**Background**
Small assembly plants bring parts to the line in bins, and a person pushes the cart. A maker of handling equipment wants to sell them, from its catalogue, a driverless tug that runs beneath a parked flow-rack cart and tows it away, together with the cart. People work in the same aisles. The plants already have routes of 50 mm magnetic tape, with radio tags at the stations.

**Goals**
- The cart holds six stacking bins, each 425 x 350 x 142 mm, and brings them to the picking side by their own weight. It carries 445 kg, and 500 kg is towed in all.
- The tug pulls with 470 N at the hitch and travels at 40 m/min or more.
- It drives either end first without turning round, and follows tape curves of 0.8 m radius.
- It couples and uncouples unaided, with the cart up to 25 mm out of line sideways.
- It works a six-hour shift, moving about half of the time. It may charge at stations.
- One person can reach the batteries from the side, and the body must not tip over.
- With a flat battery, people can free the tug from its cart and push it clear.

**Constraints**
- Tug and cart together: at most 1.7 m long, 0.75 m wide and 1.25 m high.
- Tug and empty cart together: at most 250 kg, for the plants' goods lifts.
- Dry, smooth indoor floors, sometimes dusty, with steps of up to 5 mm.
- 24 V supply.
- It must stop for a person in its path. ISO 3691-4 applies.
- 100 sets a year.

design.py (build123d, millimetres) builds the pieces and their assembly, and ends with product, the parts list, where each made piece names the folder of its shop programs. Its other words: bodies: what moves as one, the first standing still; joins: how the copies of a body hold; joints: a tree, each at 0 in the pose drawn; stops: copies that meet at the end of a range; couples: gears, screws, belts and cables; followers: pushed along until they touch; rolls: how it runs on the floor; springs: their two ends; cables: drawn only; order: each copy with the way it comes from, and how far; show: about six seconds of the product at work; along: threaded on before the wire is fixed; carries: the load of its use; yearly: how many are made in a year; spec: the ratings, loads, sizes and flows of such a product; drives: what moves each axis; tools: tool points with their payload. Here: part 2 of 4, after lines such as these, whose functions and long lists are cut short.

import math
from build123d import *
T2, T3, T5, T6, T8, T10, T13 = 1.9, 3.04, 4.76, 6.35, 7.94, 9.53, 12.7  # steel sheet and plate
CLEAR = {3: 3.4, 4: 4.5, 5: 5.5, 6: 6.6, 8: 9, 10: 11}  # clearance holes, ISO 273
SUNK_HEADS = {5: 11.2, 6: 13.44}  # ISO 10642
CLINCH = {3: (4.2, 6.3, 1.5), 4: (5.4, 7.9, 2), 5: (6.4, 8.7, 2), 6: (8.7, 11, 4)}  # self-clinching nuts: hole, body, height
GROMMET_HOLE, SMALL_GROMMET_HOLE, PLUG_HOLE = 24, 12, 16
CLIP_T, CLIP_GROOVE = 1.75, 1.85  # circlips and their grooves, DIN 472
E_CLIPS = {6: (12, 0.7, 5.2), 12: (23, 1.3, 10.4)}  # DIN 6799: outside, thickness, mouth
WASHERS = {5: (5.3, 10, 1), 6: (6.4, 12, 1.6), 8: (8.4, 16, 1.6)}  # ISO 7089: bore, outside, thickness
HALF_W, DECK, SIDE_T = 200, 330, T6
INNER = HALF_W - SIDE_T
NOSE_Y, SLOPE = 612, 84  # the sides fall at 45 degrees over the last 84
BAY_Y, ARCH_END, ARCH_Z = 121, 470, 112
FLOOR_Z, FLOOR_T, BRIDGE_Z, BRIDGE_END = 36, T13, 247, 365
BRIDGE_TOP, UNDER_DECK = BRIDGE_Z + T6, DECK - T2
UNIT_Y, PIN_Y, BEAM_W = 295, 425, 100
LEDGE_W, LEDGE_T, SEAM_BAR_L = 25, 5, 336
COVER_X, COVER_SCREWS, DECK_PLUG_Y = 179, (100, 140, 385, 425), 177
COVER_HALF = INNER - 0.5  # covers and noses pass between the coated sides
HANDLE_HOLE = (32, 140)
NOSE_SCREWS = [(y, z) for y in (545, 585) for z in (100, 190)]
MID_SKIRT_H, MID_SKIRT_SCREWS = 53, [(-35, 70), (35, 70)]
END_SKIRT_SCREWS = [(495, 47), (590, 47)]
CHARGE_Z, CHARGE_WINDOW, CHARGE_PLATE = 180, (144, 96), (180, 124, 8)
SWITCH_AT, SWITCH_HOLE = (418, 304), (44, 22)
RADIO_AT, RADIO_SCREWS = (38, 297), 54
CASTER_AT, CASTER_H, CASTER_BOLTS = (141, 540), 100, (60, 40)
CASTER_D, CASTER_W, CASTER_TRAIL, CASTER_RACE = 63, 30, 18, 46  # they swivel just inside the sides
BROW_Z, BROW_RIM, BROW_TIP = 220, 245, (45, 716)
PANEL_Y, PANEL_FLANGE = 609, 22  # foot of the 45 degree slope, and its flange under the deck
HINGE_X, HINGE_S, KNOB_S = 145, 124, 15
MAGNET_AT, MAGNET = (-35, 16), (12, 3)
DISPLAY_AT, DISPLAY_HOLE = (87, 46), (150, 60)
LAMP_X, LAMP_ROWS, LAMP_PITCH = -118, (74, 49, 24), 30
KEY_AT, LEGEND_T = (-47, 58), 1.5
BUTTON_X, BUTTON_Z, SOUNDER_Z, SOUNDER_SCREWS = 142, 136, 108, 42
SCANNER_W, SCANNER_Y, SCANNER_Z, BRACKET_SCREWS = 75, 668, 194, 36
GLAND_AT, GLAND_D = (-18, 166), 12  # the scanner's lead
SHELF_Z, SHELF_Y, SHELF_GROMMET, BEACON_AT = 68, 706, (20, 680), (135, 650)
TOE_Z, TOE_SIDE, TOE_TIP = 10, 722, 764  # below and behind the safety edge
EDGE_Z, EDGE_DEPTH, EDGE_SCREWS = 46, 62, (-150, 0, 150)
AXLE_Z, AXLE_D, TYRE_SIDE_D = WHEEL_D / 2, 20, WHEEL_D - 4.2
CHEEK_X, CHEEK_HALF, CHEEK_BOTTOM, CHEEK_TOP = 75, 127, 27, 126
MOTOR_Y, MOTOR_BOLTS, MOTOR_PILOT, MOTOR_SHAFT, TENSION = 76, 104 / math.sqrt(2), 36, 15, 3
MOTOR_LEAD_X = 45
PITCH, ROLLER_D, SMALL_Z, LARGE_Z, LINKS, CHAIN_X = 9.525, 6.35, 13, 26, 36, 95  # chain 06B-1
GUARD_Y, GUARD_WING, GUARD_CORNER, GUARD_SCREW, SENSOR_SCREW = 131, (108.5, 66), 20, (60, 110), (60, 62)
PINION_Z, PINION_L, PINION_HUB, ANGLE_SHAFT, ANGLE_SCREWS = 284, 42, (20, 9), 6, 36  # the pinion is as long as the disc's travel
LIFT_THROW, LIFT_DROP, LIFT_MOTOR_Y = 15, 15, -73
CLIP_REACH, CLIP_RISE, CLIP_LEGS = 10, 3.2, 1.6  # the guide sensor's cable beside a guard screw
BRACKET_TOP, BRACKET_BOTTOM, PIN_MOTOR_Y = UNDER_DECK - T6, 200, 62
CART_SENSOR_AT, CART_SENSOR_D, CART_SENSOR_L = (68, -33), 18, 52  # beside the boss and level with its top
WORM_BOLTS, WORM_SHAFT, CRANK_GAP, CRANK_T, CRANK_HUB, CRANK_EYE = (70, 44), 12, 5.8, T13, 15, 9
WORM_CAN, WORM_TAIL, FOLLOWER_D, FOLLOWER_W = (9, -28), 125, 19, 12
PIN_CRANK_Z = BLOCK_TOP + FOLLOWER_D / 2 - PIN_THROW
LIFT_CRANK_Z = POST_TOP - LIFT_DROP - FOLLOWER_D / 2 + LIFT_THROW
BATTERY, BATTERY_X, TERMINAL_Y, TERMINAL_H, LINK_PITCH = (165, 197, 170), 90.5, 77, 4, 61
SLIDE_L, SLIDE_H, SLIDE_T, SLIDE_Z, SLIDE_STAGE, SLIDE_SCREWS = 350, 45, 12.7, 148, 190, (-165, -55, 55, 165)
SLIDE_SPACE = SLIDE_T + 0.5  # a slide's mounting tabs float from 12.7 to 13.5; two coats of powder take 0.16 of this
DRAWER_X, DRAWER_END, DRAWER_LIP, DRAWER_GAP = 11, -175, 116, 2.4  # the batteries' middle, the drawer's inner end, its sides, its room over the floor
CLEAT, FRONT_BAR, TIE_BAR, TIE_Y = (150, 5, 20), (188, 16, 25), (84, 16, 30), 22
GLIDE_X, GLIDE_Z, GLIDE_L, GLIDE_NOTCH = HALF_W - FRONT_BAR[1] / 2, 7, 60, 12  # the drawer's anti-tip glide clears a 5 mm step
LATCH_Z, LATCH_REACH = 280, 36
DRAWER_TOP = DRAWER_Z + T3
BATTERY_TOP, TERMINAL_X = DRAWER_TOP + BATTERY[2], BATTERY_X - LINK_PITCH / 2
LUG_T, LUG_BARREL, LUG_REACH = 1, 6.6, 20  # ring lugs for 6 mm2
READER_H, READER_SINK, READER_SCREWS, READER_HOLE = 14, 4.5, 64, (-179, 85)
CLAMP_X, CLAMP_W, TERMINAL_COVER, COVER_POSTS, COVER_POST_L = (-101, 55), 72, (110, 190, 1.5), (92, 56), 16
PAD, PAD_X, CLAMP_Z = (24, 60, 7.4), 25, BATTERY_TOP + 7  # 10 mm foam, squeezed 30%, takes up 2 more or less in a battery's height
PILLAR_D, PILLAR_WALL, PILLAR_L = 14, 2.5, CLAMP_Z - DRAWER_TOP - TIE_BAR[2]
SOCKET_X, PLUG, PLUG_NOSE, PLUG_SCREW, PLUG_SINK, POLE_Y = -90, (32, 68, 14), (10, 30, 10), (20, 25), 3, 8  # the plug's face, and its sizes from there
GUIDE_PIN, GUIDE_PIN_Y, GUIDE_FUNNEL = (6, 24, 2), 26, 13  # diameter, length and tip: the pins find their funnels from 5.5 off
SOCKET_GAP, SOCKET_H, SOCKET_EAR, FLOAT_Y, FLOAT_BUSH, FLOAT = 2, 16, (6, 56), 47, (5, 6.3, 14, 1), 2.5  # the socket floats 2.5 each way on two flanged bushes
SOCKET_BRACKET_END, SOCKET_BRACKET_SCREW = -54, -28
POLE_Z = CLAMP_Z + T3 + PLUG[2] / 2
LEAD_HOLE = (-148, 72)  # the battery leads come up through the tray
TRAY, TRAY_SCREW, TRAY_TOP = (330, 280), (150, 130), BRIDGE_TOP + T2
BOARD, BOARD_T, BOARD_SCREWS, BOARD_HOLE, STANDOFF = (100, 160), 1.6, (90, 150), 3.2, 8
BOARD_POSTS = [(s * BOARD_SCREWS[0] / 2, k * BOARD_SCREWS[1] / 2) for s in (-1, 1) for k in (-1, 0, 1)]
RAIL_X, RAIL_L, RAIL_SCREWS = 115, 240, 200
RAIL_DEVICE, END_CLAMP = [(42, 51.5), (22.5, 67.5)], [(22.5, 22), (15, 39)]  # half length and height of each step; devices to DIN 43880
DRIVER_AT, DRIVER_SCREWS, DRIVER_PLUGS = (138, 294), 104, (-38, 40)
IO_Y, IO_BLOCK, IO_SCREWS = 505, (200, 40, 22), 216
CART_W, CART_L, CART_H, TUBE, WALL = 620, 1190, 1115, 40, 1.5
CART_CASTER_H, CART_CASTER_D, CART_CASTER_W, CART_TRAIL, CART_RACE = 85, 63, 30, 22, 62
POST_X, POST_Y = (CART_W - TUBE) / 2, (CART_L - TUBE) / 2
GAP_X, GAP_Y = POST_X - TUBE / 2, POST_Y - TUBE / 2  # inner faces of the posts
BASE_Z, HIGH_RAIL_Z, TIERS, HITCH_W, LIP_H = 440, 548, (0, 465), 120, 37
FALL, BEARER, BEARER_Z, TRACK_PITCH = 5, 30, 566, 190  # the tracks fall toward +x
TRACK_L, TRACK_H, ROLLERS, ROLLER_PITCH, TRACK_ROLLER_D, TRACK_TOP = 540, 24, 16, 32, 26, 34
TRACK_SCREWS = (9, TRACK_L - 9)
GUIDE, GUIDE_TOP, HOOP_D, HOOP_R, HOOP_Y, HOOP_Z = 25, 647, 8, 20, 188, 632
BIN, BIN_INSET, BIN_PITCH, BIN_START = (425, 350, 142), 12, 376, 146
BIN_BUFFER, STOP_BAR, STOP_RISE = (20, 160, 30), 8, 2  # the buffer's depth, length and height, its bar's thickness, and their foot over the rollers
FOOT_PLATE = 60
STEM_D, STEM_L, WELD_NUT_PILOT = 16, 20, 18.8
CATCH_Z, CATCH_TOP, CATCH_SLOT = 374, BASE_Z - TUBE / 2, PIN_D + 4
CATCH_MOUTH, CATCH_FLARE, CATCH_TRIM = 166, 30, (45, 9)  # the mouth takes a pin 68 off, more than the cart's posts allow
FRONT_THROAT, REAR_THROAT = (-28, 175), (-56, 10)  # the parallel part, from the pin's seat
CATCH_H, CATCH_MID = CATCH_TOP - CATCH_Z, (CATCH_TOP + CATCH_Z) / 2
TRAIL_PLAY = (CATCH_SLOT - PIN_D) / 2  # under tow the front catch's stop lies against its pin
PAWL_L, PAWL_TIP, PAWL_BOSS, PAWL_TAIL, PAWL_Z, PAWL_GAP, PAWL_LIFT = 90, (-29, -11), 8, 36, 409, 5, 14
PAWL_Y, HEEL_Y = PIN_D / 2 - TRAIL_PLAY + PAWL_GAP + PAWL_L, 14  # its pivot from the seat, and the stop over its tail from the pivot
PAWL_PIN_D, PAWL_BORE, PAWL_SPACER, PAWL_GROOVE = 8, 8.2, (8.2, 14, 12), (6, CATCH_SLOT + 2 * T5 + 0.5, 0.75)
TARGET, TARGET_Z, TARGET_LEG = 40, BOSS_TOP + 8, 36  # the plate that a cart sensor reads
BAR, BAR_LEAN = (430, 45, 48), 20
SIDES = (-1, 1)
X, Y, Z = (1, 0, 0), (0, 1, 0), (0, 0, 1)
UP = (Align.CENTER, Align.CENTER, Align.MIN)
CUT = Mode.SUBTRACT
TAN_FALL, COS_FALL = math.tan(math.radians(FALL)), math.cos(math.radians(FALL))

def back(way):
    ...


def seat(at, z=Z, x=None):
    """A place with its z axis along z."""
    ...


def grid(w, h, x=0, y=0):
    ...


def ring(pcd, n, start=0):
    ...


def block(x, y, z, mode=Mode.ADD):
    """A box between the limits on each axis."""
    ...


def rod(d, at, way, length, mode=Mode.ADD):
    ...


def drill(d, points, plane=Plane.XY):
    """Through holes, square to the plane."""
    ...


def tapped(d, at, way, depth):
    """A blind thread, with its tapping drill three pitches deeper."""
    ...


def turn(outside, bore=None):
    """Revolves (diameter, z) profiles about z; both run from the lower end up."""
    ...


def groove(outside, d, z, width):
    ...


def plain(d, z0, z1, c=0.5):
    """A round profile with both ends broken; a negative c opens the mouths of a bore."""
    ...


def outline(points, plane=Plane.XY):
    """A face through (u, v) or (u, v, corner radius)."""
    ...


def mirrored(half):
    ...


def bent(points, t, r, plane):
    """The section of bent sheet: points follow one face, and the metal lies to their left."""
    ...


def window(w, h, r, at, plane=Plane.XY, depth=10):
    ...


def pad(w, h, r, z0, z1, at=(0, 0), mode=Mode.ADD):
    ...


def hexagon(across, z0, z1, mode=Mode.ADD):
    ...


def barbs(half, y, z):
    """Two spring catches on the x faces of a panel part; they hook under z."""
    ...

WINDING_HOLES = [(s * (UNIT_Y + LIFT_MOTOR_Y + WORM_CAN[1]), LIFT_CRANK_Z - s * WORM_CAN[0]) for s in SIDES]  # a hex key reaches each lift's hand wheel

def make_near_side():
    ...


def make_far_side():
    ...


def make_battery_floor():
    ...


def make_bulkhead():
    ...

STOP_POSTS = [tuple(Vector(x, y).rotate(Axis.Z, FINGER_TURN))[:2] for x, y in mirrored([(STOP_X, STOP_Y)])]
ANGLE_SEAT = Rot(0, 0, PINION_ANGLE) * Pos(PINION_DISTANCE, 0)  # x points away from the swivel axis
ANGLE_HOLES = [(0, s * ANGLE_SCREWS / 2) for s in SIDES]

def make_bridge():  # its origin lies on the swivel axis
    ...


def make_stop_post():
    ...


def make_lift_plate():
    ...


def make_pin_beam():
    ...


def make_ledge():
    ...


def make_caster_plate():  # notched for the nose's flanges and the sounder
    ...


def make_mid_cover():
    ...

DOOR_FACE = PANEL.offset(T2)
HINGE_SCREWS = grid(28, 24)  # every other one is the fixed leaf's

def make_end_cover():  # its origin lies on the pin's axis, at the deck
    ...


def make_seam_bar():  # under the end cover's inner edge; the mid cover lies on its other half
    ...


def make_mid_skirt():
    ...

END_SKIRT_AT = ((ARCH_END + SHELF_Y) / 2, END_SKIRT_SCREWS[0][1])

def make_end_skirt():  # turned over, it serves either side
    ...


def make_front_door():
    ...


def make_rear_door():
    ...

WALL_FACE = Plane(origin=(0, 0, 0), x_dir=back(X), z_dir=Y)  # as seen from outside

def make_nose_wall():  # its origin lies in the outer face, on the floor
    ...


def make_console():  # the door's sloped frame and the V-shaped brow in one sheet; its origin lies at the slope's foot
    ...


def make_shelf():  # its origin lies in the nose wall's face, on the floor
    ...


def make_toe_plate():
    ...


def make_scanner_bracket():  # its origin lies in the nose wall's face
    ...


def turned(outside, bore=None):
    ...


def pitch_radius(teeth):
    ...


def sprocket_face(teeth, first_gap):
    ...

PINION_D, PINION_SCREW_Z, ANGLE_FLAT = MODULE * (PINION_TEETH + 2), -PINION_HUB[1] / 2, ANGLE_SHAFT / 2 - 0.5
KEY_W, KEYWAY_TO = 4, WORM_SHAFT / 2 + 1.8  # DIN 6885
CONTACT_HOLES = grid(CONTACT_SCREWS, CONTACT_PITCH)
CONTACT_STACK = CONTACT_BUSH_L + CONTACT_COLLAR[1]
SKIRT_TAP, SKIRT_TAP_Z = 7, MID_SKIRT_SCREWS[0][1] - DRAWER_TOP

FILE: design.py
def make_front_bar():  # stops the batteries and carries the far skirt and the glide
    with BuildPart() as p:
        Box(*FRONT_BAR, align=UP)
        drill(8, [(0, 0)])
        for x, _ in MID_SKIRT_SCREWS:
            tapped(4, (x, -FRONT_BAR[1] / 2, SKIRT_TAP_Z), Y, SKIRT_TAP)
    return p.part


def make_tie_bar():
    with BuildPart() as p:
        Box(*TIE_BAR, align=UP)
        drill(8, mirrored([(TIE_Y, 0)]))
    return p.part


def make_clamp_pillar():  # sets the height of the clamp and its plug, whatever the batteries measure
    return make_ring(PILLAR_D - 2 * PILLAR_WALL, PILLAR_D, PILLAR_L)


PLUG_HOLES = [(PLUG_SCREW[0], s * PLUG_SCREW[1]) for s in SIDES]
SOCKET_BRACKET_HOLES = [(SOCKET_BRACKET_SCREW, s * FLOAT_Y) for s in SIDES]
EAR_BACK, FLOAT_HOLES = -SOCKET_GAP - SOCKET_EAR[0], mirrored([(FLOAT_Y, 0)])


def make_battery_clamp():  # it carries the battery plug and the terminal cover
    with BuildPart() as p:
        pad(CLAMP_X[1] - CLAMP_X[0], CLAMP_W, 6, 0, T3, (sum(CLAMP_X) / 2, 0))
        drill(8.4, [(0, s * TIE_Y) for s in SIDES])  # ISO 273, fine
        drill(CLINCH[3][0], grid(*COVER_POSTS))
        drill(3, [(SOCKET_X + x - DRAWER_X, y) for x, y in PLUG_HOLES])
    return p.part


def make_socket_bracket():  # hangs under the tray, a leg behind each ear of the socket; its origin lies in the plug's face
    top = BRIDGE_TOP - POLE_Z
    with BuildPart() as p:
        extrude(bent([(EAR_BACK, -SOCKET_H / 2 - FLOAT), (EAR_BACK, top), (SOCKET_BRACKET_END, top)], T3, 3.2, Plane.XZ), SOCKET_EAR[1], both=True)
        window(2 * (SOCKET_GAP + PLUG[0] + 4), PLUG[1] + 2 * FLOAT + 3, 3, (0, 0), depth=2 * top)
        drill(3, FLOAT_HOLES, Plane.YZ)
        drill(4, SOCKET_BRACKET_HOLES)
    return p.part


def make_terminal_cover():  # over all four poles and the link fuse
    with BuildPart() as p:
        pad(*TERMINAL_COVER[:2], 6, 0, TERMINAL_COVER[2])
        drill(CLEAR[3], grid(*COVER_POSTS))
    return p.part


RAIL_HOLES = [(RAIL_X, s * RAIL_SCREWS / 2) for s in SIDES]


def make_tray():
    with BuildPart() as p:
        pad(*TRAY, 6, 0, T2)
        drill(CLEAR[5], grid(2 * TRAY_SCREW[0], 2 * TRAY_SCREW[1]))
        drill(GROMMET_HOLE, [LEAD_HOLE])
        drill(CLEAR[4], [(SOCKET_X + x, y) for x, y in SOCKET_BRACKET_HOLES])
        drill(CLINCH[3][0], BOARD_POSTS)
        drill(CLINCH[4][0], RAIL_HOLES)
    return p.part


def make_controller():
    with BuildPart() as p:
        Box(*BOARD, BOARD_T, align=UP)
        drill(BOARD_HOLE, BOARD_POSTS)
    return p.part


# ================================================================ cart
def tube(w, h, z0, z1, start=0, end=0):
    """Rectangular tube along z; a mitre moves the cut along z by its tangent times x."""
    with BuildSketch(Plane.XY.offset(z0 - w)) as section:
        RectangleRounded(w, h, 2)
        RectangleRounded(w - 2 * WALL, h - 2 * WALL, 2 - WALL, mode=CUT)
    extrude(section.sketch, z1 - z0 + 2 * w)
    for z, mitre, keep in ((z0, start, Keep.TOP), (z1, end, Keep.BOTTOM)):
        split(bisect_by=Plane(origin=(0, 0, z), z_dir=(-math.tan(math.radians(mitre)), 0, 1)), keep=keep)


SPAN = 2 * GAP_X / COS_FALL  # between the rails, along the fall
STUB_TOP = BEARER_Z - (2 * GAP_X - BEARER / 2) * TAN_FALL - BEARER / COS_FALL
STUB_FOOT = BASE_Z - 10
TUBES = {  # w, h, from, to, mitre at the start, mitre at the end
    "cart_post": (TUBE, TUBE, CART_CASTER_H + T5, CART_H - TUBE / 2, 0, 45),
    "top_bar": (TUBE, TUBE, -POST_X, POST_X, -45, 45),
    "cross_bar": (TUBE, TUBE, -GAP_X, GAP_X, 0, 0),
    "long_rail": (TUBE, TUBE, -GAP_Y, GAP_Y, 0, 0),
    "hitch_beam": (HITCH_W, TUBE, -GAP_Y, GAP_Y, 0, 0),
    "bearer": (BEARER, BEARER, 0, SPAN, -FALL, -FALL),
    "stub": (BEARER, BEARER, STUB_FOOT, STUB_TOP, 0, -FALL),
    "side_guide": (GUIDE, GUIDE, 0, SPAN, -FALL, -FALL),
}


def sawn(name):
    with BuildPart() as p:
        tube(*TUBES[name])
    return p.part


def make_cart_post():
    return sawn("cart_post")


def make_top_bar():
    return sawn("top_bar")


def make_cross_bar():
    return sawn("cross_bar")


def make_long_rail():
    return sawn("long_rail")


def make_hitch_beam():
    return sawn("hitch_beam")


TRACK_START = 2
BEARER_HOLES = [TRACK_START + s - BEARER / 2 * TAN_FALL for s in TRACK_SCREWS]


def make_bearer():  # its +x face lies uppermost
    with BuildPart() as p:
        tube(*TUBES["bearer"])
        for z in BEARER_HOLES:
            rod(3.3, (BEARER / 2, 0, z), back(X), 3, CUT)
    return p.part


def make_stub():
    return sawn("stub")


def make_side_guide():
    return sawn("side_guide")


def make_lip():
    with BuildPart() as p:
        Box(2 * GAP_Y, LIP_H, T2, align=(Align.CENTER, Align.MIN, Align.MIN))
    return p.part


def make_foot():
    with BuildPart() as p:
        pad(FOOT_PLATE, FOOT_PLATE, 6, 0, T5)
        drill(WELD_NUT_PILOT + 0.2, [(0, 0)])
    return p.part


HOOP = [(-POST_X, HIGH_RAIL_Z + TUBE / 2), (-POST_X, HOOP_Z), (POST_X, HOOP_Z - 2 * POST_X * TAN_FALL), (POST_X, BASE_Z + TUBE / 2)]


def make_hoop():
    with BuildPart() as p:
        with BuildLine(Plane.XZ) as path:
            FilletPolyline(*HOOP, radius=HOOP_R)
        with BuildSketch(Plane(origin=(HOOP[0][0], 0, HOOP[0][1]))):
            Circle(HOOP_D / 2)
        sweep(path=path.line)
    return p.part


SLOPE_AT = Pos(-GAP_X, 0, BEARER_Z) * Rot(0, FALL, 0)  # top of the lower bearers, x down the fall
BIN_AT = SLOPE_AT * Pos(BIN_START + BIN[0] / 2, 0, TRACK_TOP)
BUFFER_AT = BIN_AT * Pos(BIN[0] / 2, 0, STOP_RISE)  # lower edge of the face that the bin lies against
STOP_FOOT = Pos(POST_X, 0, BASE_Z + TUBE / 2)


def make_bin_stop():  # a gusset round the rail's outer corner; its origin lies in the middle of the rail's top
    def beside_bin(x, z, *radius):
        at = (STOP_FOOT.inverse() * BUFFER_AT * Pos(x, 0, z)).position
        return at.X, at.Z, *radius

    half, front, rear, top = TUBE / 2, BIN_BUFFER[0], BIN_BUFFER[0] + STOP_BAR, BIN_BUFFER[2] - 2
    head = [beside_bin(rear + 12, -20, 20), beside_bin(rear + 8, top, 4), beside_bin(rear, top), beside_bin(rear, 0), beside_bin(front, 0)]
    with BuildPart() as p:
        extrude(outline([(2 - half, 0), (half, 0), (half, -30), (half + 10, -30, 4), *head, (2 - half, 12, 6)], Plane.XZ), T5 / 2, both=True)
    return p.part


def make_stop_bar():
    with BuildPart() as p:
        Box(BIN_BUFFER[1], STOP_BAR, BIN_BUFFER[2], align=UP)
    return p.part


def catch(throat, holes=()):
    """One side of a funnel under the hitch beam, open toward +y; turned over, it is the other side. Its origin lies on the pin's axis, at half height."""
    half, flare = CATCH_SLOT / 2, math.radians(CATCH_FLARE)
    tip, (length, depth) = (CATCH_MOUTH / 2, throat[1] + (CATCH_MOUTH / 2 - half) / math.tan(flare)), CATCH_TRIM
    wing = Plane(origin=(*tip, 0), x_dir=(math.sin(flare), math.cos(flare), 0), z_dir=(math.cos(flare), -math.sin(flare), 0))
    with BuildPart() as p:
        extrude(bent([tip, (half, throat[1]), (half, throat[0])], T5, 6, Plane.XY), CATCH_H / 2, both=True)
        for s in SIDES:
            extrude(outline([(-length, s * CATCH_H / 2), (0, s * CATCH_H / 2), (0, s * (CATCH_H / 2 - depth))], wing), 2 * T5, both=True, mode=CUT)
        if holes:
            drill(PAWL_PIN_D + 0.3, holes, Plane.YZ)
    return p.part


def make_catch():  # its long throat centres the front pin before the rear pin meets its funnel
    return catch(FRONT_THROAT, [(PAWL_Y, s * (PAWL_Z - CATCH_MID)) for s in SIDES])


def make_rear_catch():  # holds the rear pin sideways only, so the pins' pitch needn't be met
    return catch(REAR_THROAT)


def make_catch_stop():  # one closes the front throat, and one lies over the pawl's tail
    with BuildPart() as p:
        Box(CATCH_SLOT, CATCH_H, T5, align=UP)
    return p.part


def make_catch_pawl():  # the pin lifts it in passing, and it falls in behind; its origin lies on its pivot
    (low, high), heel = PAWL_TIP, CATCH_TOP - T5 - PAWL_Z
    with BuildPart() as p:
        extrude(outline([(-PAWL_L, low, 1), (-PAWL_BOSS, -PAWL_BOSS, 20), (PAWL_BOSS, -PAWL_BOSS, 20), (PAWL_TAIL, -2, 2), (PAWL_TAIL, heel, 2), (HEEL_Y - 2, heel),
                         (PAWL_BOSS, PAWL_BOSS, 4), (-PAWL_BOSS, PAWL_BOSS, 20), (-PAWL_L, high, 1)]), T10 / 2, both=True)
        drill(PAWL_BORE, [(0, 0)])
    return p.part


def make_sensor_target():  # an angle on the catch's flank; its origin lies on the pin's axis, in its lower face
    flank = CATCH_SLOT / 2 + T5
    with BuildPart() as p:
        extrude(bent([(flank, TARGET_LEG), (flank, 0), (CART_SENSOR_AT[0] + TARGET / 2, 0)], T3, 4, Plane.XZ), TARGET / 2, both=True)
    return p.part


# ================================================================ standard parts
CAP_HEADS = {3: (5.5, 2.5), 4: (7, 3), 5: (8.5, 4), 6: (10, 5), 8: (13, 6), 10: (16, 8)}  # ISO 4762: head, key
BUTTON_HEADS = {3: (5.7, 1.65, 2), 4: (7.6, 2.2, 2.5), 5: (9.5, 2.75, 3), 6: (10.5, 3.3, 4), 8: (14, 4.4, 5)}  # ISO 7380: head, height, key


def make_cap_screw(d, length):
    head, key = CAP_HEADS[d]
    with BuildPart() as p:
        turn([(0.8 * d, -length), (d, 0.1 * d - length), (d, 0), (head, 0), (head, 0.9 * d), (0.9 * head, d)])
        hexagon(key, 0.45 * d, d, CUT)
    return p.part


def make_button_screw(d, length):
    head, height, key = BUTTON_HEADS[d]
    with BuildPart() as p:
        turn([(0.8 * d, -length), (d, 0.1 * d - length), (d, 0), (head, 0), (head, 0.15 * height), (0.9 * head, 0.4 * height), (0.5 * head, height)])
        hexagon(key, 0.3 * height, height, CUT)
    return p.part


def make_hex_screw(d, length, across, height):  # ISO 4017
    with BuildPart() as p:
        turn([(0.85 * d, -length), (d, 0.075 * d - length), (d, 0)])
        hexagon(across, 0, height)
    return p.part


def make_sunk_screw(d, length):  # ISO 10642
    with BuildPart() as p:
        turn([(0.8 * d, -length), (d, 0.1 * d - length), (d, (d - SUNK_HEADS[d]) / 2), (SUNK_HEADS[d], 0)])
        hexagon(d - 2, -0.44 * d, 0, CUT)
    return p.part


def make_set_screw(d, length):
    with BuildPart() as p:
        turn([(0.8 * d, -length), (d, 0.1 * d - length), (d, 0)])
        hexagon(d / 2, -0.4 * length, 0, CUT)
    return p.part


def make_tapping_screw():
    return turned([(0.8, -9.5), (4.2, -6.1), (4.2, 0), (8, 0), (8, 2), (5.2, 3.4)])


def make_nut(d, across, height):
    with BuildPart() as p:
        hexagon(across, 0, height)
        drill(d, [(0, 0)])
    return p.part


def make_clinch_nut(d):  # its shank lies in the sheet, under z = 0
    hole, body, height = CLINCH[d]
    return turned([(hole, -0.9), (hole, 0), (body, 0), (body, height)], [(d, -0.9), (d, height)])


def make_weld_nut():  # DIN 929 M16
    with BuildPart() as p:
        hexagon(24, 0, 11.6)
        rod(WELD_NUT_PILOT, (0, 0, 0), back(Z), 1.4)
        drill(STEM_D, [(0, 0)])
    return p.part


def make_ring(bore, outside, height, z=0):
    return turned([(outside, z), (outside, z + height)], [(bore, z), (bore, z + height)])


def make_circlip(groove):  # DIN 472
    with BuildPart() as p:
        turn([(groove, 0), (groove, CLIP_T)], [(groove - 7.5, 0), (groove - 7.5, CLIP_T)])
        block((0, groove), (-5, 5), (0, CLIP_T), CUT)
    return p.part


def make_e_clip(d):
    outside, thickness, mouth = E_CLIPS[d]
    with BuildPart() as p:
        turn([(outside, 0), (outside, thickness)], [(d, 0), (d, thickness)])
        block((0, outside), (-mouth / 2, mouth / 2), (0, thickness), CUT)
    return p.part


def make_clevis_pin():  # its origin lies under its head
    shank, end = PAWL_PIN_D - 0.05, PAWL_GROOVE[1] + 4
    with BuildPart() as p:
        turn([(12, -2), (12, 0), (shank, 0), (shank, end - 1), (shank - 2, end)])
        groove(PAWL_PIN_D, *PAWL_GROOVE)
    return p.part


def make_glide():  # its origin lies in its sole
    with BuildPart() as p:
        turn([(18, 0), (24, 3), (24, 7), (8, 7), (8, GLIDE_L - 1), (6, GLIDE_L)])
        hexagon(13, 7, 10)
    return p.part


def make_hole_plug():
    return turned([(PLUG_HOLE - 1, -6), (PLUG_HOLE, -5), (PLUG_HOLE, 0), (PLUG_HOLE + 3, 0), (PLUG_HOLE + 3, 0.6), (PLUG_HOLE - 4, 1.5)],
                  [(PLUG_HOLE - 3, -6), (PLUG_HOLE - 3, 0), (0, 0), (0, 1.5)])


def make_gland():
    with BuildPart() as p:
        turn([(GLAND_D, -7), (GLAND_D, 0), (13, 0), (13, 17), (10, 20)])
        hexagon(15, 0, 4)
        hexagon(15, 8, 15)
        drill(5, [(0, 0)])
    return p.part


def make_ring_lug(d):  # DIN 46234; its barrel lies toward -y
    bore, outside, _ = WASHERS[d]
    mouth = (0, -LUG_REACH, LUG_BARREL / 2)
    with BuildPart() as p:
        rod(outside, (0, 0, 0), Z, LUG_T)
        block((-3, 3), (-LUG_REACH / 2, 0), (0, LUG_T))
        rod(LUG_BARREL - 0.2, mouth, Y, LUG_REACH / 2 + 1)
        rod(5, mouth, Y, 4, CUT)
        drill(bore, [(0, 0)])
    return p.part


def make_bush(bore, seat_d, length):  # a press fit in its seat
    return turned(plain(seat_d + 0.05, 0, length), plain(bore, 0, length, -0.3))


def make_grommet(hole, wall, bores):  # the wall lies from z = 0 up; bores maps each diameter to its offset
    lip = hole + min(5, 0.1 * hole + 0.6)
    with BuildPart() as p:
        turn([(lip, -2), (lip, 0), (hole, 0), (hole, wall), (lip, wall), (lip, wall + 2)])
        for d, x in bores.items():
            drill(d, [(x, 0)])
    return p.part


def make_cable_clip():  # its origin lies under its screw, the cable toward -x
    with BuildPart() as p:
        pad(CLIP_REACH + 5, 10, 2, 0, CLIP_LEGS, (2.5 - CLIP_REACH / 2, 0))
        rod(2 * CLIP_RISE, (-CLIP_REACH, -5, CLIP_RISE + 0.1), Y, 10)
        rod(4, (-CLIP_REACH, -5, CLIP_RISE), Y, 10, CUT)
        drill(CLEAR[5], [(0, 0)])
    return p.part


def make_gearmotor():  # its origin lies in the gearhead's flange
    with BuildPart() as p:
        pad(90, 90, 6, -45, 0)
        pad(86, 86, 16, -102, -45)
        rod(70, (0, 0, -102), back(Z), 38)  # brake
        rod(MOTOR_PILOT, (0, 0, 0), Z, 4)
        rod(12, (0, 0, -CHEEK_X - MOTOR_LEAD_X), back(X), 40)  # gland
        rod(MOTOR_SHAFT + 0.1, (0, 0, -20), Z, 24, CUT)
        for x, y in grid(MOTOR_BOLTS, MOTOR_BOLTS):
            rod(8, (x, y, 0), back(Z), 16, CUT)
    return p.part


def make_motor_shaft():
    with BuildPart() as p:
        turn(plain(MOTOR_SHAFT, -20, 32))
        block((-MOTOR_SHAFT / 2 - 2, 0), (-2.5, 2.5), (12, 31))
    return p.part


SPROCKET_SCREW_Z = 7.5


def make_motor_sprocket():  # its origin lies in the middle of the teeth
    with BuildPart() as p:
        extrude(sprocket_face(SMALL_Z, 90), 2.6, both=True)
        rod(29, (0, 0, 0), Z, 12)
        drill(MOTOR_SHAFT, [(0, 0)])
        block((-MOTOR_SHAFT / 2 - 2.3, 0), (-2.5, 2.5), (-3, 12), CUT)
        rod(5, (0, 0, SPROCKET_SCREW_Z), back(X), 15, CUT)
    return p.part

def make_chain():  # its origin lies on the wheel's axis, the motor toward +y; the link plates are drawn as two bands
    large, small = pitch_radius(LARGE_Z), pitch_radius(SMALL_Z)
    lean = math.asin((large - small) / MOTOR_Y)
    on_large, on_small = LARGE_Z * (0.25 + lean / math.tau), SMALL_Z * (0.25 - lean / math.tau)

    def round_wheel(radius, y, angle):
        return Vector(radius * math.cos(angle), y + radius * math.sin(angle))

    def roller(k):
        if k <= on_large:
            return round_wheel(large, 0, k * math.tau / LARGE_Z - math.pi / 2)
        if k >= LINKS / 2 - on_small:
            return round_wheel(small, MOTOR_Y, math.pi / 2 - (LINKS / 2 - k) * math.tau / SMALL_Z)
        a, b = round_wheel(large, 0, lean), round_wheel(small, MOTOR_Y, lean)
        return a + (b - a) * ((k - on_large) / (LINKS / 2 - on_small - on_large))

    with BuildSketch() as plates:
        for grow, mode in ((4.1, Mode.ADD), (-4.1, CUT)):
            a, b = round_wheel(large + grow, 0, lean), round_wheel(small + grow, MOTOR_Y, lean)
            with BuildLine(mode=Mode.PRIVATE) as loop:
                ThreePointArc((-a.X, a.Y), (0, -large - grow), a)
                Line(a, b)
                ThreePointArc(b, (0, MOTOR_Y + small + grow), (-b.X, b.Y))
                Line((-b.X, b.Y), (-a.X, a.Y))
            make_face(loop.edges(), mode=mode)
    with BuildPart() as p:
        for z in (-5.3, 2.9):
            extrude(Pos(0, 0, z) * plates.sketch, 2.4, dir=Z)
        with Locations(*mirrored([(round(v.X, 6), v.Y) for v in map(roller, range(LINKS // 2 + 1))])):
            Cylinder(ROLLER_D / 2, 6)
            Cylinder(1.6, 13)
    return p.part


def make_worm_motor():  # its origin lies in the mounting face
    with BuildPart() as p:
        pad(86, 60, 8, -46, -10)
        for x, y in grid(*WORM_BOLTS):
            rod(14, (x, y, -10), Z, 10)
            rod(6, (x, y, 0), back(Z), 14, CUT)
        rod(22, (0, 0, -10), Z, 14)
        rod(46, (WORM_TAIL, *WORM_CAN), back(X), 85)
        rod(WORM_SHAFT + 0.1, (0, 0, -20), Z, 24, CUT)
    return p.part


def make_hand_wheel():
    with BuildPart() as p:
        turn([(8, 0), (8, 2), *plain(40, 2, 14, 1)])
        drill(8, ring(44, 8))
        hexagon(6, 6, 14, CUT)
    return p.part


def make_worm_shaft():
    with BuildPart() as p:
        turn(plain(WORM_SHAFT - 0.02, -20, CRANK_GAP + CRANK_T - 0.5))
        block((-WORM_SHAFT / 2 - 1.5, 0), (-KEY_W / 2, KEY_W / 2), (CRANK_GAP, CRANK_GAP + CRANK_T - 1))
    return p.part


def make_follower():  # NATR6; its outer ring is drawn as one with the inner
    w = FOLLOWER_W
    return turned([(15, 0), (15, 0.5), (FOLLOWER_D, 0.5), (FOLLOWER_D, w - 0.5), (15, w - 0.5), (15, w)], [(6.02, 0), (6.02, w)])


def make_proximity_switch():  # its origin lies in the sensing face
    return turned([(8, 0), (8, 34), (6, 34), (6, 38)])


def make_cart_sensor():  # its origin lies in the sensing face
    return turned([(8, -CART_SENSOR_L), (8, 4 - CART_SENSOR_L), (CART_SENSOR_D, 4 - CART_SENSOR_L), (CART_SENSOR_D, -10), (16, -10), (16, 0)])


def make_angle_sensor():  # its origin lies in the bridge's top
    top = PINION_Z - PINION_HUB[1] - 1 - BRIDGE_TOP
    with BuildPart() as p:
        pad(12, ANGLE_SCREWS + 12, 5.9, 0, 3)
        rod(26, (0, 0, 0), Z, top)
        rod(ANGLE_SHAFT + 0.05, (0, 0, top), back(Z), 14, CUT)
        drill(CLEAR[4], ANGLE_HOLES)
    return p.part


def make_angle_shaft():  # its origin is the pinion's
    foot = -PINION_HUB[1]
    with BuildPart() as p:
        turn(plain(ANGLE_SHAFT - 0.02, foot - 15, 14))
        block((ANGLE_FLAT, ANGLE_SHAFT), (-ANGLE_SHAFT, ANGLE_SHAFT), (foot, 14), CUT)
    return p.part


SLIDE_MEMBERS = [  # outer, middle and inner; each is two steps of (from, to, half height) out from the bulkhead
    [(0, 7.5, SLIDE_H / 2), (7.5, 9, SLIDE_H / 2)], [(3.6, 7.4, 20.4), (7.4, 11.5, 16.5)], [(6.1, 9.9, 12.9), (9.9, SLIDE_T, 9.5)]]


def slide_member(k):
    """Its origin lies in the bulkhead's face, and it runs out toward +x; the balls are left out."""
    whole, lug, lane = (-SLIDE_L / 2, SLIDE_L / 2), (140, 150), (5, 9)
    with BuildPart() as p:
        for near, far, half in SLIDE_MEMBERS[k]:
            block(whole, (near, far), (-half, half))
        if k < 2:  # the race of the next member, and the lug that stops it at both ends
            for near, far, half in SLIDE_MEMBERS[k + 1]:
                block(whole, (near - 0.1, far + 0.1), (-half - 0.1, half + 0.1), CUT)
            floor = SLIDE_MEMBERS[k + 1][0][0] - 0.1
            block(lug, (floor, floor + 1.3), lane)
        if k > 0:
            near = SLIDE_MEMBERS[k][0][0]
            block((lug[0] - SLIDE_STAGE, lug[1]), (near, near + 1.4), (lane[0] - 0.5, lane[1] + 0.5), CUT)
        if k == 2:  # floating mounting tabs
            for x in SLIDE_SCREWS:
                block((x - 8, x + 8), (SLIDE_T, SLIDE_SPACE), (-7, 7))
        if k != 1:
            drill(4, [(x, 0) for x in SLIDE_SCREWS], Plane.XZ)
    return p.part


def make_slide_outer():
    return slide_member(0)


def make_slide_middle():
    return slide_member(1)


def make_slide_inner():
    return slide_member(2)


def make_latch():  # its origin lies in the side's face
    with BuildPart() as p:
        turn([(7, -8), (8, -7.5), (8, 0), (22, 0), (22, T3 + 0.2), (12, T3 + 0.2), (12, 11.5), (18, 11.5), (18, 14)])
        hexagon(6, 9, 14, CUT)
    return p.part


def make_latch_arm():
    with BuildPart() as p:
        pad(16, LATCH_REACH, 5, T3 + 0.3, 11.4, (0, -LATCH_REACH / 2))
        rod(24, (0, 0, T3 + 0.3), Z, 11.1 - T3)
        drill(12.1, [(0, 0)])
    return p.part


def caster_head(height, race):
    """The fixed race and king pin, hanging from z = height."""
    rod(race, (0, 0, height), back(Z), 5)
    rod(12, (0, 0, height), back(Z), 13)
    rod(18, (0, 0, height - 11), back(Z), 2)


def make_caster_top():
    with BuildPart() as p:
        pad(84, 64, 8, CASTER_H - 4, CASTER_H)
        drill(CLEAR[8], grid(*CASTER_BOLTS))
        caster_head(CASTER_H - 4, CASTER_RACE)
    return p.part


def make_caster_stem():
    with BuildPart() as p:
        rod(STEM_D, (0, 0, CART_CASTER_H), Z, STEM_L)
        hexagon(24, CART_CASTER_H - 6, CART_CASTER_H)
        caster_head(CART_CASTER_H - 6, CART_RACE)
    return p.part


def make_caster_fork(d, w, trail, height, race):
    crown, half = height - 10, w / 2 + 4
    with BuildPart() as p:
        leg = outline([(-20, crown), (-20, crown - 6), (trail - 9, d / 2 - 12, 8), (trail + 12, d / 2 - 10, 8), (trail + 2, crown - 6), (20, crown)], Plane.YZ)
        extrude(leg, half, both=True)
        block((3 - half, half - 3), (-30, 60), (0, crown - 3), CUT)
        rod(race, (0, 0, crown - 1), Z, 6)
        rod(12.1, (0, 0, crown - 4), Z, 10, CUT)
        rod(19, (0, 0, crown - 4), Z, 3.1, CUT)
        rod(8, (-half, trail, d / 2), X, 2 * half)
        for s in SIDES:
            rod(13, (s * half, trail, d / 2), (s, 0, 0), 2.5)
    return p.part


def make_caster_wheel(d, w):
    with BuildPart() as p:
        turn([(18, -w / 2 - 0.8), (20, 3 - w / 2), (d - 20, 3 - w / 2), (d - 18, -w / 2), (d - 5, -w / 2), (d, 3 - w / 2),
              (d, w / 2 - 3), (d - 5, w / 2), (d - 18, w / 2), (d - 20, w / 2 - 3), (20, w / 2 - 3), (18, w / 2 + 0.8)], [(8.1, -w / 2 - 0.8), (8.1, w / 2 + 0.8)])
    return p.part


ROLLER_XS = [TRACK_L / 2 + (k - (ROLLERS - 1) / 2) * ROLLER_PITCH for k in range(ROLLERS)]
ROLLER_Z = TRACK_TOP - TRACK_ROLLER_D / 2


def make_track():
    with BuildPart() as p:
        block((0, TRACK_L), (-BEARER / 2, BEARER / 2), (0, TRACK_H + 1))
        block((0, TRACK_L), (WALL - BEARER / 2, BEARER / 2 - WALL), (WALL, TRACK_H + 1), CUT)
        drill(CLEAR[4], [(x, 0) for x in TRACK_SCREWS])
    return p.part


def make_rollers():  # each turns on its own pin; they are drawn as one piece with the pins
    with BuildPart() as p:
        with Locations(*(seat((x, 0, ROLLER_Z), Y) for x in ROLLER_XS)):
            add(turned([(4, WALL - BEARER / 2), (4, -11), (TRACK_ROLLER_D - 6, -11), (TRACK_ROLLER_D, -7), (TRACK_ROLLER_D, 7), (TRACK_ROLLER_D - 6, 11), (4, 11), (4, BEARER / 2 - WALL)]))
    return p.part


def make_bin():  # its origin lies in the middle of its underside
    length, width, height = BIN
    with BuildPart() as p:
        pad(length, width, 8, 8, height)
        pad(length - 2 * BIN_INSET, width - 2 * BIN_INSET, 6, 0, 8)
        pad(length - 2 * BIN_INSET - 6, width - 2 * BIN_INSET - 6, 4, 4, height, mode=CUT)
        for angle, half, reach in ((0, length / 2, width / 2), (90, width / 2, length / 2), (180, length / 2, width / 2), (270, width / 2, length / 2)):
            with Locations(Rot(0, 0, angle)):  # panels between the rim, the bands and the corner ribs
                depth = (reach - BIN_INSET, reach)
                block((66 - half, half - 66), depth, (16, height - 8), CUT)
                for s in SIDES:
                    for span in ((half - 62, half - 40), (half - 36, half - 15)):
                        for z in ((16, 70), (74, height - 8)):
                            block([s * v for v in span], depth, z, CUT)
    return p.part


def make_bin_buffer():  # a hollow section; its origin lies in the lower edge of its face
    depth, length, height = BIN_BUFFER
    with BuildPart() as p:
        extrude(outline([(0, 0, 5), (depth, 0), (depth, height), (0, height, 5)], Plane.XZ), length / 2, both=True)
        window(depth - 8, height - 12, 5, (depth / 2, height / 2), Plane.XZ, length)
    return p.part


def make_bar():
    with BuildPart() as p:
        Box(*BAR, align=(Align.MAX, Align.CENTER, Align.MIN))
    return p.part


# ================================================================ bought electrics; panel parts have the panel's face at z = 0
def make_battery():  # both terminals lie toward -x
    with BuildPart() as p:
        pad(BATTERY[0] - 2, BATTERY[1] - 2, 8, 0, BATTERY[2])
        fillet(p.edges().group_by(Axis.Z)[0], 6)
        pad(*BATTERY[:2], 8, BATTERY[2] - 22, BATTERY[2])
        for s in SIDES:
            rod(16, (-TERMINAL_X, s * TERMINAL_Y, BATTERY[2]), Z, TERMINAL_H)
            rod(6, (-TERMINAL_X, s * TERMINAL_Y, BATTERY[2] + TERMINAL_H), back(Z), 12, CUT)
    return p.part


def make_battery_pad():  # as it is squeezed
    with BuildPart() as p:
        Box(*PAD, align=UP)
    return p.part


def make_link_fuse():  # ANL
    with BuildPart() as p:
        pad(LINK_PITCH + 20, 18, 3, 0, LUG_T)
        pad(34, 22, 2, -3, 5)
        drill(CLEAR[6], mirrored([(LINK_PITCH / 2, 0)]))
    return p.part


def make_battery_plug():  # its origin lies in its face; the shrouded poles and two guide pins point toward -x
    (length, width, height), (d, reach, tip) = PLUG, GUIDE_PIN
    with BuildPart() as p:
        Box(*PLUG_NOSE, align=(Align.MAX, Align.CENTER, Align.CENTER))
        chamfer(p.edges().group_by(Axis.X)[0], 1)
        block((0, length), (-width / 2, width / 2), (-height / 2, height / 2))
        with Locations(*(seat((0, s * GUIDE_PIN_Y, 0), back(X)) for s in SIDES)):
            add(turned([(d, 0), (d, reach - 7), (tip, reach)]))
        with Locations(*((x, y, height / 2) for x, y in PLUG_HOLES)):
            CounterBoreHole(1.6, 3.2, PLUG_SINK)
    return p.part


def make_battery_socket():  # its origin is the plug's
    (length, width, _), (nose, wide, high), (d, reach, _) = PLUG, PLUG_NOSE, GUIDE_PIN
    height, bore = (-SOCKET_H / 2, SOCKET_H / 2), d + 0.3
    with BuildPart() as p:
        block((-SOCKET_GAP - length, -SOCKET_GAP), (-width / 2, width / 2), height)
        block((EAR_BACK, -SOCKET_GAP), (-SOCKET_EAR[1], SOCKET_EAR[1]), height)
        Box(nose + SOCKET_GAP, wide + 0.6, high + 0.6, align=(Align.MAX, Align.CENTER, Align.CENTER), mode=CUT)
        with Locations(*(seat((-SOCKET_GAP, s * GUIDE_PIN_Y, 0), back(X)) for s in SIDES)):
            add(turned([(GUIDE_FUNNEL, 0), (bore, 5), (bore, reach + 2)]), mode=CUT)
        drill(FLOAT_BUSH[0] + 2 * FLOAT, FLOAT_HOLES, Plane.YZ)
    return p.part


def make_float_bush():
    d, length, flange, thickness = FLOAT_BUSH
    return turned([(d, 0), (d, length), (flange, length), (flange, length + thickness)], [(3.2, 0), (3.2, length + thickness)])


def make_driver():
    y, top = DRIVER_PLUGS
    with BuildPart() as p:
        pad(76, 114, 3, 0, 4)
        pad(72, 92, 2, 4, 34)
        for fin in range(-20, 41, 12):
            block((-36, 36), (fin - 2, fin + 2), (29, 34), CUT)
        block((-32, 32), (y - 6, y + 6), (34, top))  # plug-in terminals
        drill(CLEAR[4], [(0, s * DRIVER_SCREWS / 2) for s in SIDES])
    return p.part


def make_io_block():
    length, width, height = IO_BLOCK
    with BuildPart() as p:
        pad(IO_SCREWS + 14, 16, 4, 0, 3)
        pad(length, width, 3, 0, height)
        drill(CLEAR[4], mirrored([(IO_SCREWS / 2, 0)]))
    return p.part


def make_rail():  # top-hat rail 35 x 7.5, EN 60715
    with BuildPart() as p:
        extrude(outline(mirrored([(13.5, 0), (13.5, 6.5), (17.5, 6.5), (17.5, 7.5), (12.5, 7.5), (12.5, 1)]), Plane.XZ), RAIL_L / 2, both=True)
        drill(CLEAR[4], [(0, s * RAIL_SCREWS / 2) for s in SIDES])
    return p.part


def make_rail_device(width, steps=RAIL_DEVICE):
    (half, shoulder), (nose, top) = steps
    with BuildPart() as p:
        body = [(17, 4), (half, 4), (half, shoulder), (nose, shoulder), (nose, top), (0, top)]
        extrude(outline(mirrored([(17.5, 7.5), (17.5, 6.5), (16.9, 6.5), *body]), Plane.XZ), width / 2, both=True)
    return p.part


def make_radio():
    with BuildPart() as p:
        pad(80, 42, 3, 0, 22)
        for s in SIDES:
            rod(5, (s * RADIO_SCREWS / 2, 0, 0), Z, 13, CUT)
    return p.part


def make_antenna():
    return turned([(16, -12), (16, 0), (46, 0), (45, 9), (38, 14), (20, 15)])


def make_reader():
    with BuildPart() as p:
        pad(60, 90, 6, 0, READER_H)
        with Locations(*((0, s * READER_SCREWS / 2, READER_H) for s in SIDES)):
            CounterBoreHole(CLEAR[4] / 2, 4, READER_SINK)
    return p.part


def make_guide_sensor():
    with BuildPart() as p:
        pad(150, 50, 3, 0, 17, (0, -10))
        for s in SIDES:
            rod(4, (s * SENSOR_SCREW[0], 0, 0), Z, 12, CUT)
    return p.part


def make_scanner():  # its origin lies on the tilting screws, +y ahead
    with BuildPart() as p:
        pad(SCANNER_W, 60, 8, -18, 22, (0, 4))
        with Locations((0, 8, -38)):
            Cone(22, 26, 20, align=UP)
        for s in SIDES:
            rod(5, (s * SCANNER_W / 2, 0, 0), (-s, 0, 0), 12, CUT)
    return p.part


def make_safety_edge():  # its origin lies in its back, +y ahead
    with BuildPart() as p:
        extrude(outline([(0, -21), (EDGE_DEPTH, -21, 19), (EDGE_DEPTH, 22, 22), (0, 22)], Plane.YZ), HALF_W + 3, both=True)
        for x in EDGE_SCREWS:
            rod(5, (x, 0, 0), Y, 11, CUT)
    return p.part


def make_display():
    w, h = DISPLAY_HOLE
    with BuildPart() as p:
        pad(w + 10, h + 12, 3, 0, 5)
        pad(w - 0.4, h - 0.4, 1, -24, 0)
        barbs(w / 2 - 0.2, 10, -T2)
        pad(98, 42, 2, 4, 5, (-22, 7), CUT)
        for x in range(-62, 20, 20):
            pad(14, 9, 2, 5, 6, (x, -25))
        for x in (40, 55, 70):
            for y in (-23, -7, 9, 25):
                pad(11, 10, 2, 5, 6, (x, y))
    return p.part


def make_screen():
    with BuildPart() as p:
        pad(98, 42, 2, 4, 5, (-22, 7))
    return p.part


def make_lamp():  # 16 mm lamp or lit button
    return turned([(12, -24), (12, -12), (16, -12), (16, 0), (19, 0), (19, 3), (16, 3), (16, 5), (12, 6.5)])


def make_key_switch():
    with BuildPart() as p:
        turn([(14, -26), (14, -12), (16, -12), (16, 0), (21, 0), (20, 5), (13, 5), (13, 6)])
        block((-1, 1), (-5, 5), (2, 6), CUT)
    return p.part


def make_mushroom():  # 22 mm device with a 34 mm head
    return turned([(20, -42), (20, -14), (22, -14), (22, 0), (30, 0), (30, 7), (24, 7), (24, 22), (34, 22), (34, 28), (28, 32), (14, 34)])


def make_beacon():  # a dome on a 22 mm stem
    with BuildPart() as p:
        turn([(18, -20), (18, -14), (22, -14), (22, 0), (52, 0), (52, 10), (48, 10), (48, 50)])
        fillet(p.edges().group_by(Axis.Z)[-1], 20)
    return p.part


def make_sounder():
    with BuildPart() as p:
        pad(SOUNDER_SCREWS + 12, SOUNDER_SCREWS + 12, 6, 0, 10)
        rod(50, (0, 0, 0), Z, 26)
        rod(44, (0, 0, 0), Z, 3, CUT)
        drill(4, grid(SOUNDER_SCREWS, SOUNDER_SCREWS))
    return p.part


def make_rocker_switch():
    w, h = SWITCH_HOLE
    with BuildPart() as p:
        pad(w + 5, h + 5, 2, 0, 2.5)
        pad(w - 0.4, h - 0.4, 1, -26, 0)
        barbs(w / 2 - 0.2, 5, -SIDE_T)
        extrude(outline([(-16, 2), (16, 2), (16, 7), (0, 4), (-16, 3.5)], Plane.XZ), 8, both=True)
    return p.part


def make_handle():  # flush pull
    w, h = HANDLE_HOLE
    with BuildPart() as p:
        pad(w + 8, h + 10, 4, 0, 1.5)
        pad(w - 0.4, h - 0.4, 3, -14, 0)
        pad(w - 5, h - 5, 2, -12, 1.5, mode=CUT)
        barbs(w / 2 - 0.2, 12, -T2)
    return p.part


def make_knob():
    with BuildPart() as p:
        turn([(11, 0), (11, 7), (22, 9), (22, 15), (18, 17)])
        rod(5, (0, 0, 0), Z, 12, CUT)
    return p.part


def make_hinge_leaf():  # its origin lies on the pin
    with BuildPart() as p:
        block((-23, 23), (3.5, 19), (-3, -0.5))
        for s in SIDES:
            rod(6, (s * 10.2, 0, 0), (s, 0, 0), 12.8)
            block((s * 10.2, s * 23), (0, 4), (-3, -0.5))
        rod(2.5, (-12, 0, 0), X, 24)
        drill(CLEAR[3], HINGE_SCREWS[1::2])
    return p.part


def make_hinge_flap():
    with BuildPart() as p:
        block((-23, 23), (-19, -3.5), (-3, -0.5))
        rod(6, (-10, 0, 0), X, 20)
        block((-10, 10), (-4, 0), (-3, -0.5))
        rod(2.6, (-12, 0, 0), X, 24, CUT)
        drill(CLEAR[3], HINGE_SCREWS[::2])
    return p.part


# ================================================================ places
ENDS = [Rot(0, 0, 180), Rot(0, 0, 0)]  # front, rear
UNITS = [end * Pos(0, UNIT_Y, 0) for end in ENDS]
HALVES = [unit * Rot(0, 0, angle) for unit in UNITS for angle in (0, 180)]
AXLES = [half * seat((0, 0, AXLE_Z), X, back(Z)) for half in HALVES]  # z along the axle, y toward its motor
MOTORS = [axle * Pos(0, MOTOR_Y, CHEEK_X) for axle in AXLES]
PINS = [end * Pos(0, PIN_Y, 0) for end in ENDS]
LIFT_MOTORS = [unit * seat((0, LIFT_MOTOR_Y, LIFT_CRANK_Z), Y, back(X)) for unit in UNITS]
PIN_MOTORS = [pin * seat((0, PIN_MOTOR_Y, PIN_CRANK_Z), back(Y), back(X)) for pin in PINS]
WORM_CASES = [LIFT_MOTORS[0], LIFT_MOTORS[1] * Rot(0, 0, 180), *PIN_MOTORS]  # both lifts' hand wheels face the far side; the pins' lie behind the doors
LIFT_SHAFTS, PIN_SHAFTS = ([motor * Rot(0, 0, -90) for motor in motors] for motors in (LIFT_MOTORS, PIN_MOTORS))
ANGLE_SENSORS = [unit * ANGLE_SEAT * Pos(0, 0, BRIDGE_TOP) for unit in UNITS]
PINIONS = [unit * ANGLE_SEAT * Pos(0, 0, PINION_Z) for unit in UNITS]
CASTERS = [Pos(x, y, 0) for x, y in grid(2 * CASTER_AT[0], 2 * CASTER_AT[1])]
PANELS = [end * DOOR_FACE.location for end in ENDS]
WALLS = [end * Pos(0, NOSE_Y, 0) * WALL_FACE.location for end in ENDS]
HINGES = [panel * Pos(s * HINGE_X, HINGE_S, 3) for panel in PANELS for s in SIDES]
NEAR = seat((-HALF_W, 0, 0), X)  # x along the vehicle, y up, z inward
FAR = seat((HALF_W, 0, 0), X)  # likewise, z outward
STRIPS = [PANELS[0] * Pos(LAMP_X, s) for s in LAMP_ROWS] + [PANELS[1] * Pos(LAMP_X, LAMP_ROWS[1])]
LAMPS = [strip * Pos(k * LAMP_PITCH, 0, LEGEND_T) for strip in STRIPS for k in (-1, 0, 1)]
LAMP_COLOURS = "gbr" "gbg" "bgb" "gbr"
DRIVERS = [end * Pos(s * DRIVER_AT[0], DRIVER_AT[1], BRIDGE_TOP) for end in ENDS for s in SIDES]
IO_BLOCKS = [end * Pos(0, IO_Y, CASTER_H + T8) for end in ENDS]
BOARD_PLACE = Pos(0, 0, TRAY_TOP + STANDOFF)
DRAWER, ACROSS = Pos(DRAWER_X, 0, DRAWER_TOP), Rot(0, 0, 90)
BATTERIES = [DRAWER * end * Pos(BATTERY_X, 0, 0) for end in ENDS]
TERMINALS = grid(LINK_PITCH, 2 * TERMINAL_Y, DRAWER_X)  # the fuse links the two toward -y
SLIDES = [Pos(0, s * (BAY_Y - T3), SLIDE_Z) * Rot(90 + 90 * s, 0, 0) for s in SIDES]
CLAMP = Pos(DRAWER_X, 0, CLAMP_Z)
CONNECTOR = Pos(SOCKET_X, 0, POLE_Z)  # the drawer plugs itself in as it shuts
CHARGER = NEAR * Pos(0, CHARGE_Z, SIDE_T)  # the laminate's outer face
CHARGE_LUGS = [CHARGER * Pos(*at, CONTACT_STACK) * Rot(0, 0, angle) for at, angle in zip(CONTACT_HOLES, (-90, 180))]
STUDS = [CHARGER * Pos(x, y, CONTACT_STACK + LUG_T * (x < 0)) for x, y in CONTACT_HOLES]
POLES = [Pos(x, y, BATTERY_TOP + TERMINAL_H) for x, y in TERMINALS]
RAIL_Y = {"diode": -97, "ground": -73, "main": -49, "control": -31, "charge": -13, "drive": 5, "contactor": 33, "relay": 74.5}
ON_RAIL, END_CLAMPS_Y = {name: Pos(RAIL_X, y, TRAY_TOP) for name, y in RAIL_Y.items()}, (-111, 102)
CART = Pos(0, TRAIL_PLAY, 0)
FRONT_SEAT, REAR_SEAT = (CART * Pos(0, s * PIN_Y, CATCH_MID) for s in SIDES)
PAWL = CART * seat((0, PAWL_Y - PIN_Y, PAWL_Z), X)  # x along the cart, y up
CORNERS = [CART * Pos(x, y, 0) for x, y in grid(2 * POST_X, 2 * POST_Y)]
TRACK_YS = [(k - 2.5) * TRACK_PITCH for k in range(6)]
TRACKS = [CART * Pos(0, y, tier) * SLOPE_AT * Pos(TRACK_START, 0, 0) for tier in TIERS for y in TRACK_YS]
BIN_LANES = [CART * Pos(0, k * BIN_PITCH, tier) for tier in TIERS for k in (-1, 0, 1)]
BINS = [lane * BIN_AT for lane in BIN_LANES]
FLIP = Rot(180, 0, 0)


def down_the_fall(y, top, size):
    """The place of a sloping tube whose upper face starts at that height on the near rail."""
    return CART * Pos(-GAP_X, y, top - size / 2 / COS_FALL) * Rot(0, FALL, 0) * seat((0, 0, 0), X, Z)


def in_bin(place, y):
    """A bar that lies on the bin's floor and over its near rim."""
    rim = BIN_INSET + 3 - BIN[0] / 2
    return place * Pos(rim + (BIN[2] - 4) / math.tan(math.radians(BAR_LEAN)), y, 4) * Rot(0, BAR_LEAN, 0)


if __name__ == "__main__":
    def each(places, part, *offsets):
        return [place * offset * part for place in places for offset in offsets or [Pos()]]

    def points(spots, z, turned_by=Rot()):
        return [Pos(x, y, z) * turned_by for x, y in spots]

    HOME = [Pos()]
    m5x8, m6x16, m3_nut = make_button_screw(5, 8), make_cap_screw(6, 16), make_clinch_nut(3)
    lamp, module, a_bin = make_lamp(), make_rail_device(17.5), make_bin()
    assembly = Compound(children=[
        NEAR * make_near_side(),  # Near side-1
        seat((INNER, 0, 0), X) * make_far_side(),  # Far side-1
        Pos(0, 0, FLOOR_Z) * make_battery_floor(),  # Battery floor-1
        *each(ENDS, make_bulkhead(), seat((0, BAY_Y, 0), back(Y))),  # Bulkhead
        *each(UNITS, make_bridge(), Pos(0, 0, BRIDGE_Z)),  # Bridge
        *each(UNITS, make_stop_post(), *points(STOP_POSTS, BRIDGE_Z)),  # Stop post
        *each(LIFT_MOTORS, make_lift_plate()),  # Lift plate
        *each(PINS, make_pin_beam(), Pos(0, 0, BRACKET_TOP)),  # Pin beam
        *each(ENDS, make_ledge(), Pos(INNER - LEDGE_W / 2, 0, UNDER_DECK - LEDGE_T)),  # Ledge
        *each(ENDS, make_caster_plate(), Pos(0, CASTER_AT[1], CASTER_H)),  # Caster plate
        *each(CASTERS, make_caster_top()),  # Caster top
        *each(CASTERS, make_caster_fork(CASTER_D, CASTER_W, CASTER_TRAIL, CASTER_H - 4, CASTER_RACE)),  # Caster fork
        *each(CASTERS, make_caster_wheel(CASTER_D, CASTER_W), seat((0, CASTER_TRAIL, CASTER_D / 2), X)),  # Caster wheel
        *each(CASTERS, make_cap_screw(8, 12), *points(grid(*CASTER_BOLTS), CASTER_H - 4, FLIP)),  # Caster screw

        Pos(0, 0, UNDER_DECK) * make_mid_cover(),  # Mid cover-1
        Pos(0, 0, DECK) * make_handle(),  # Handle-1
        *each(PINS, make_end_cover(), Pos(0, 0, DECK)),  # End cover
        *each([*(end * Pos(0, DECK_PLUG_Y, DECK) for end in ENDS), *(FAR * Pos(*at) for at in WINDING_HOLES)], make_hole_plug()),  # Hole plug
        *each(ENDS, make_seam_bar(), Pos(0, BAY_Y, UNDER_DECK - LEDGE_T)),  # Seam bar
        *each(ENDS, m5x8, *points([(s * COVER_X, y) for y in COVER_SCREWS for s in SIDES], DECK)),  # Cover screw
        *each(HINGES, make_hinge_leaf()),  # Hinge leaf
        *each(HINGES, make_hinge_flap()),  # Hinge flap
        *each(HINGES, make_button_screw(3, 6), *points(HINGE_SCREWS[1::2], -0.5)),  # Hinge screw
        *each(HINGES, make_button_screw(3, 6), *points(HINGE_SCREWS[::2], -0.5)),  # Flap screw
        *each(HINGES, m3_nut, *points(HINGE_SCREWS[1::2], -3 - T2, FLIP)),  # Hinge nut
        *each(HINGES, m3_nut, *points(HINGE_SCREWS[::2], -3 - T2, FLIP)),  # Flap nut
        PANELS[0] * Pos(0, 0, -T2) * make_front_door(),  # Front door-1
        PANELS[1] * Pos(0, 0, -T2) * make_rear_door(),  # Rear door-1
        *each(PANELS, make_knob(), Pos(0, KNOB_S)),  # Knob
        *each(PANELS, make_button_screw(5, 12), Pos(0, KNOB_S, -T2) * FLIP),  # Knob screw
        *each(PANELS, turned(plain(MAGNET[0], 0, MAGNET[1], 0.15)), Pos(*MAGNET_AT, -T2 - MAGNET[1])),  # Door magnet
        *each(ENDS, make_mid_skirt(), FAR),  # Mid skirt
        *each(ENDS, make_end_skirt(), *(seat((x, *END_SKIRT_AT), X) for x in (-HALF_W - T2, HALF_W))),  # End skirt
        *each(ENDS, make_button_screw(4, 6), *(seat((HALF_W + T2, y, z), X) for y, z in MID_SKIRT_SCREWS + mirrored(END_SKIRT_SCREWS))),  # Skirt screw

        *each(ENDS, make_nose_wall(), Pos(0, NOSE_Y, 0)),  # Nose wall
        *each(ENDS, make_console(), Pos(0, PANEL_Y, BROW_Z)),  # Console
        *each(ENDS, make_shelf(), Pos(0, NOSE_Y, 0)),  # Shelf
        *each(ENDS, make_toe_plate(), Pos(0, SHELF_Y, TOE_Z)),  # Toe plate
        *each(ENDS, make_button_screw(5, 12), *(seat((s * HALF_W, y, z), (s, 0, 0)) for s in SIDES for y, z in NOSE_SCREWS)),  # Nose screw
        *each(ENDS, make_clinch_nut(5), *(seat((s * (COVER_HALF - T3), y, z), (-s, 0, 0)) for s in SIDES for y, z in NOSE_SCREWS)),  # Nose nut

        *each(ENDS, make_safety_edge(), Pos(0, SHELF_Y, EDGE_Z)),  # Safety edge
        *each(ENDS, make_cap_screw(5, 12), *(seat((x, SHELF_Y - T3, EDGE_Z), back(Y)) for x in EDGE_SCREWS)),  # Edge screw
        *each(ENDS, make_grommet(SMALL_GROMMET_HOLE, T3, {7: 0}), Pos(*SHELF_GROMMET, SHELF_Z - T3)),  # Small grommet
        *each(WALLS, make_gland(), Pos(*GLAND_AT)),  # Scanner gland
        *each(WALLS, make_nut(GLAND_D, 15, 3), Pos(*GLAND_AT, -T3) * FLIP),  # Gland nut
        *each(ENDS, make_scanner_bracket(), Pos(0, NOSE_Y, SCANNER_Z)),  # Scanner bracket
        *each(WALLS, m5x8, *points(mirrored([(BRACKET_SCREWS / 2, SCANNER_Z)]), T2)),  # Bracket screw
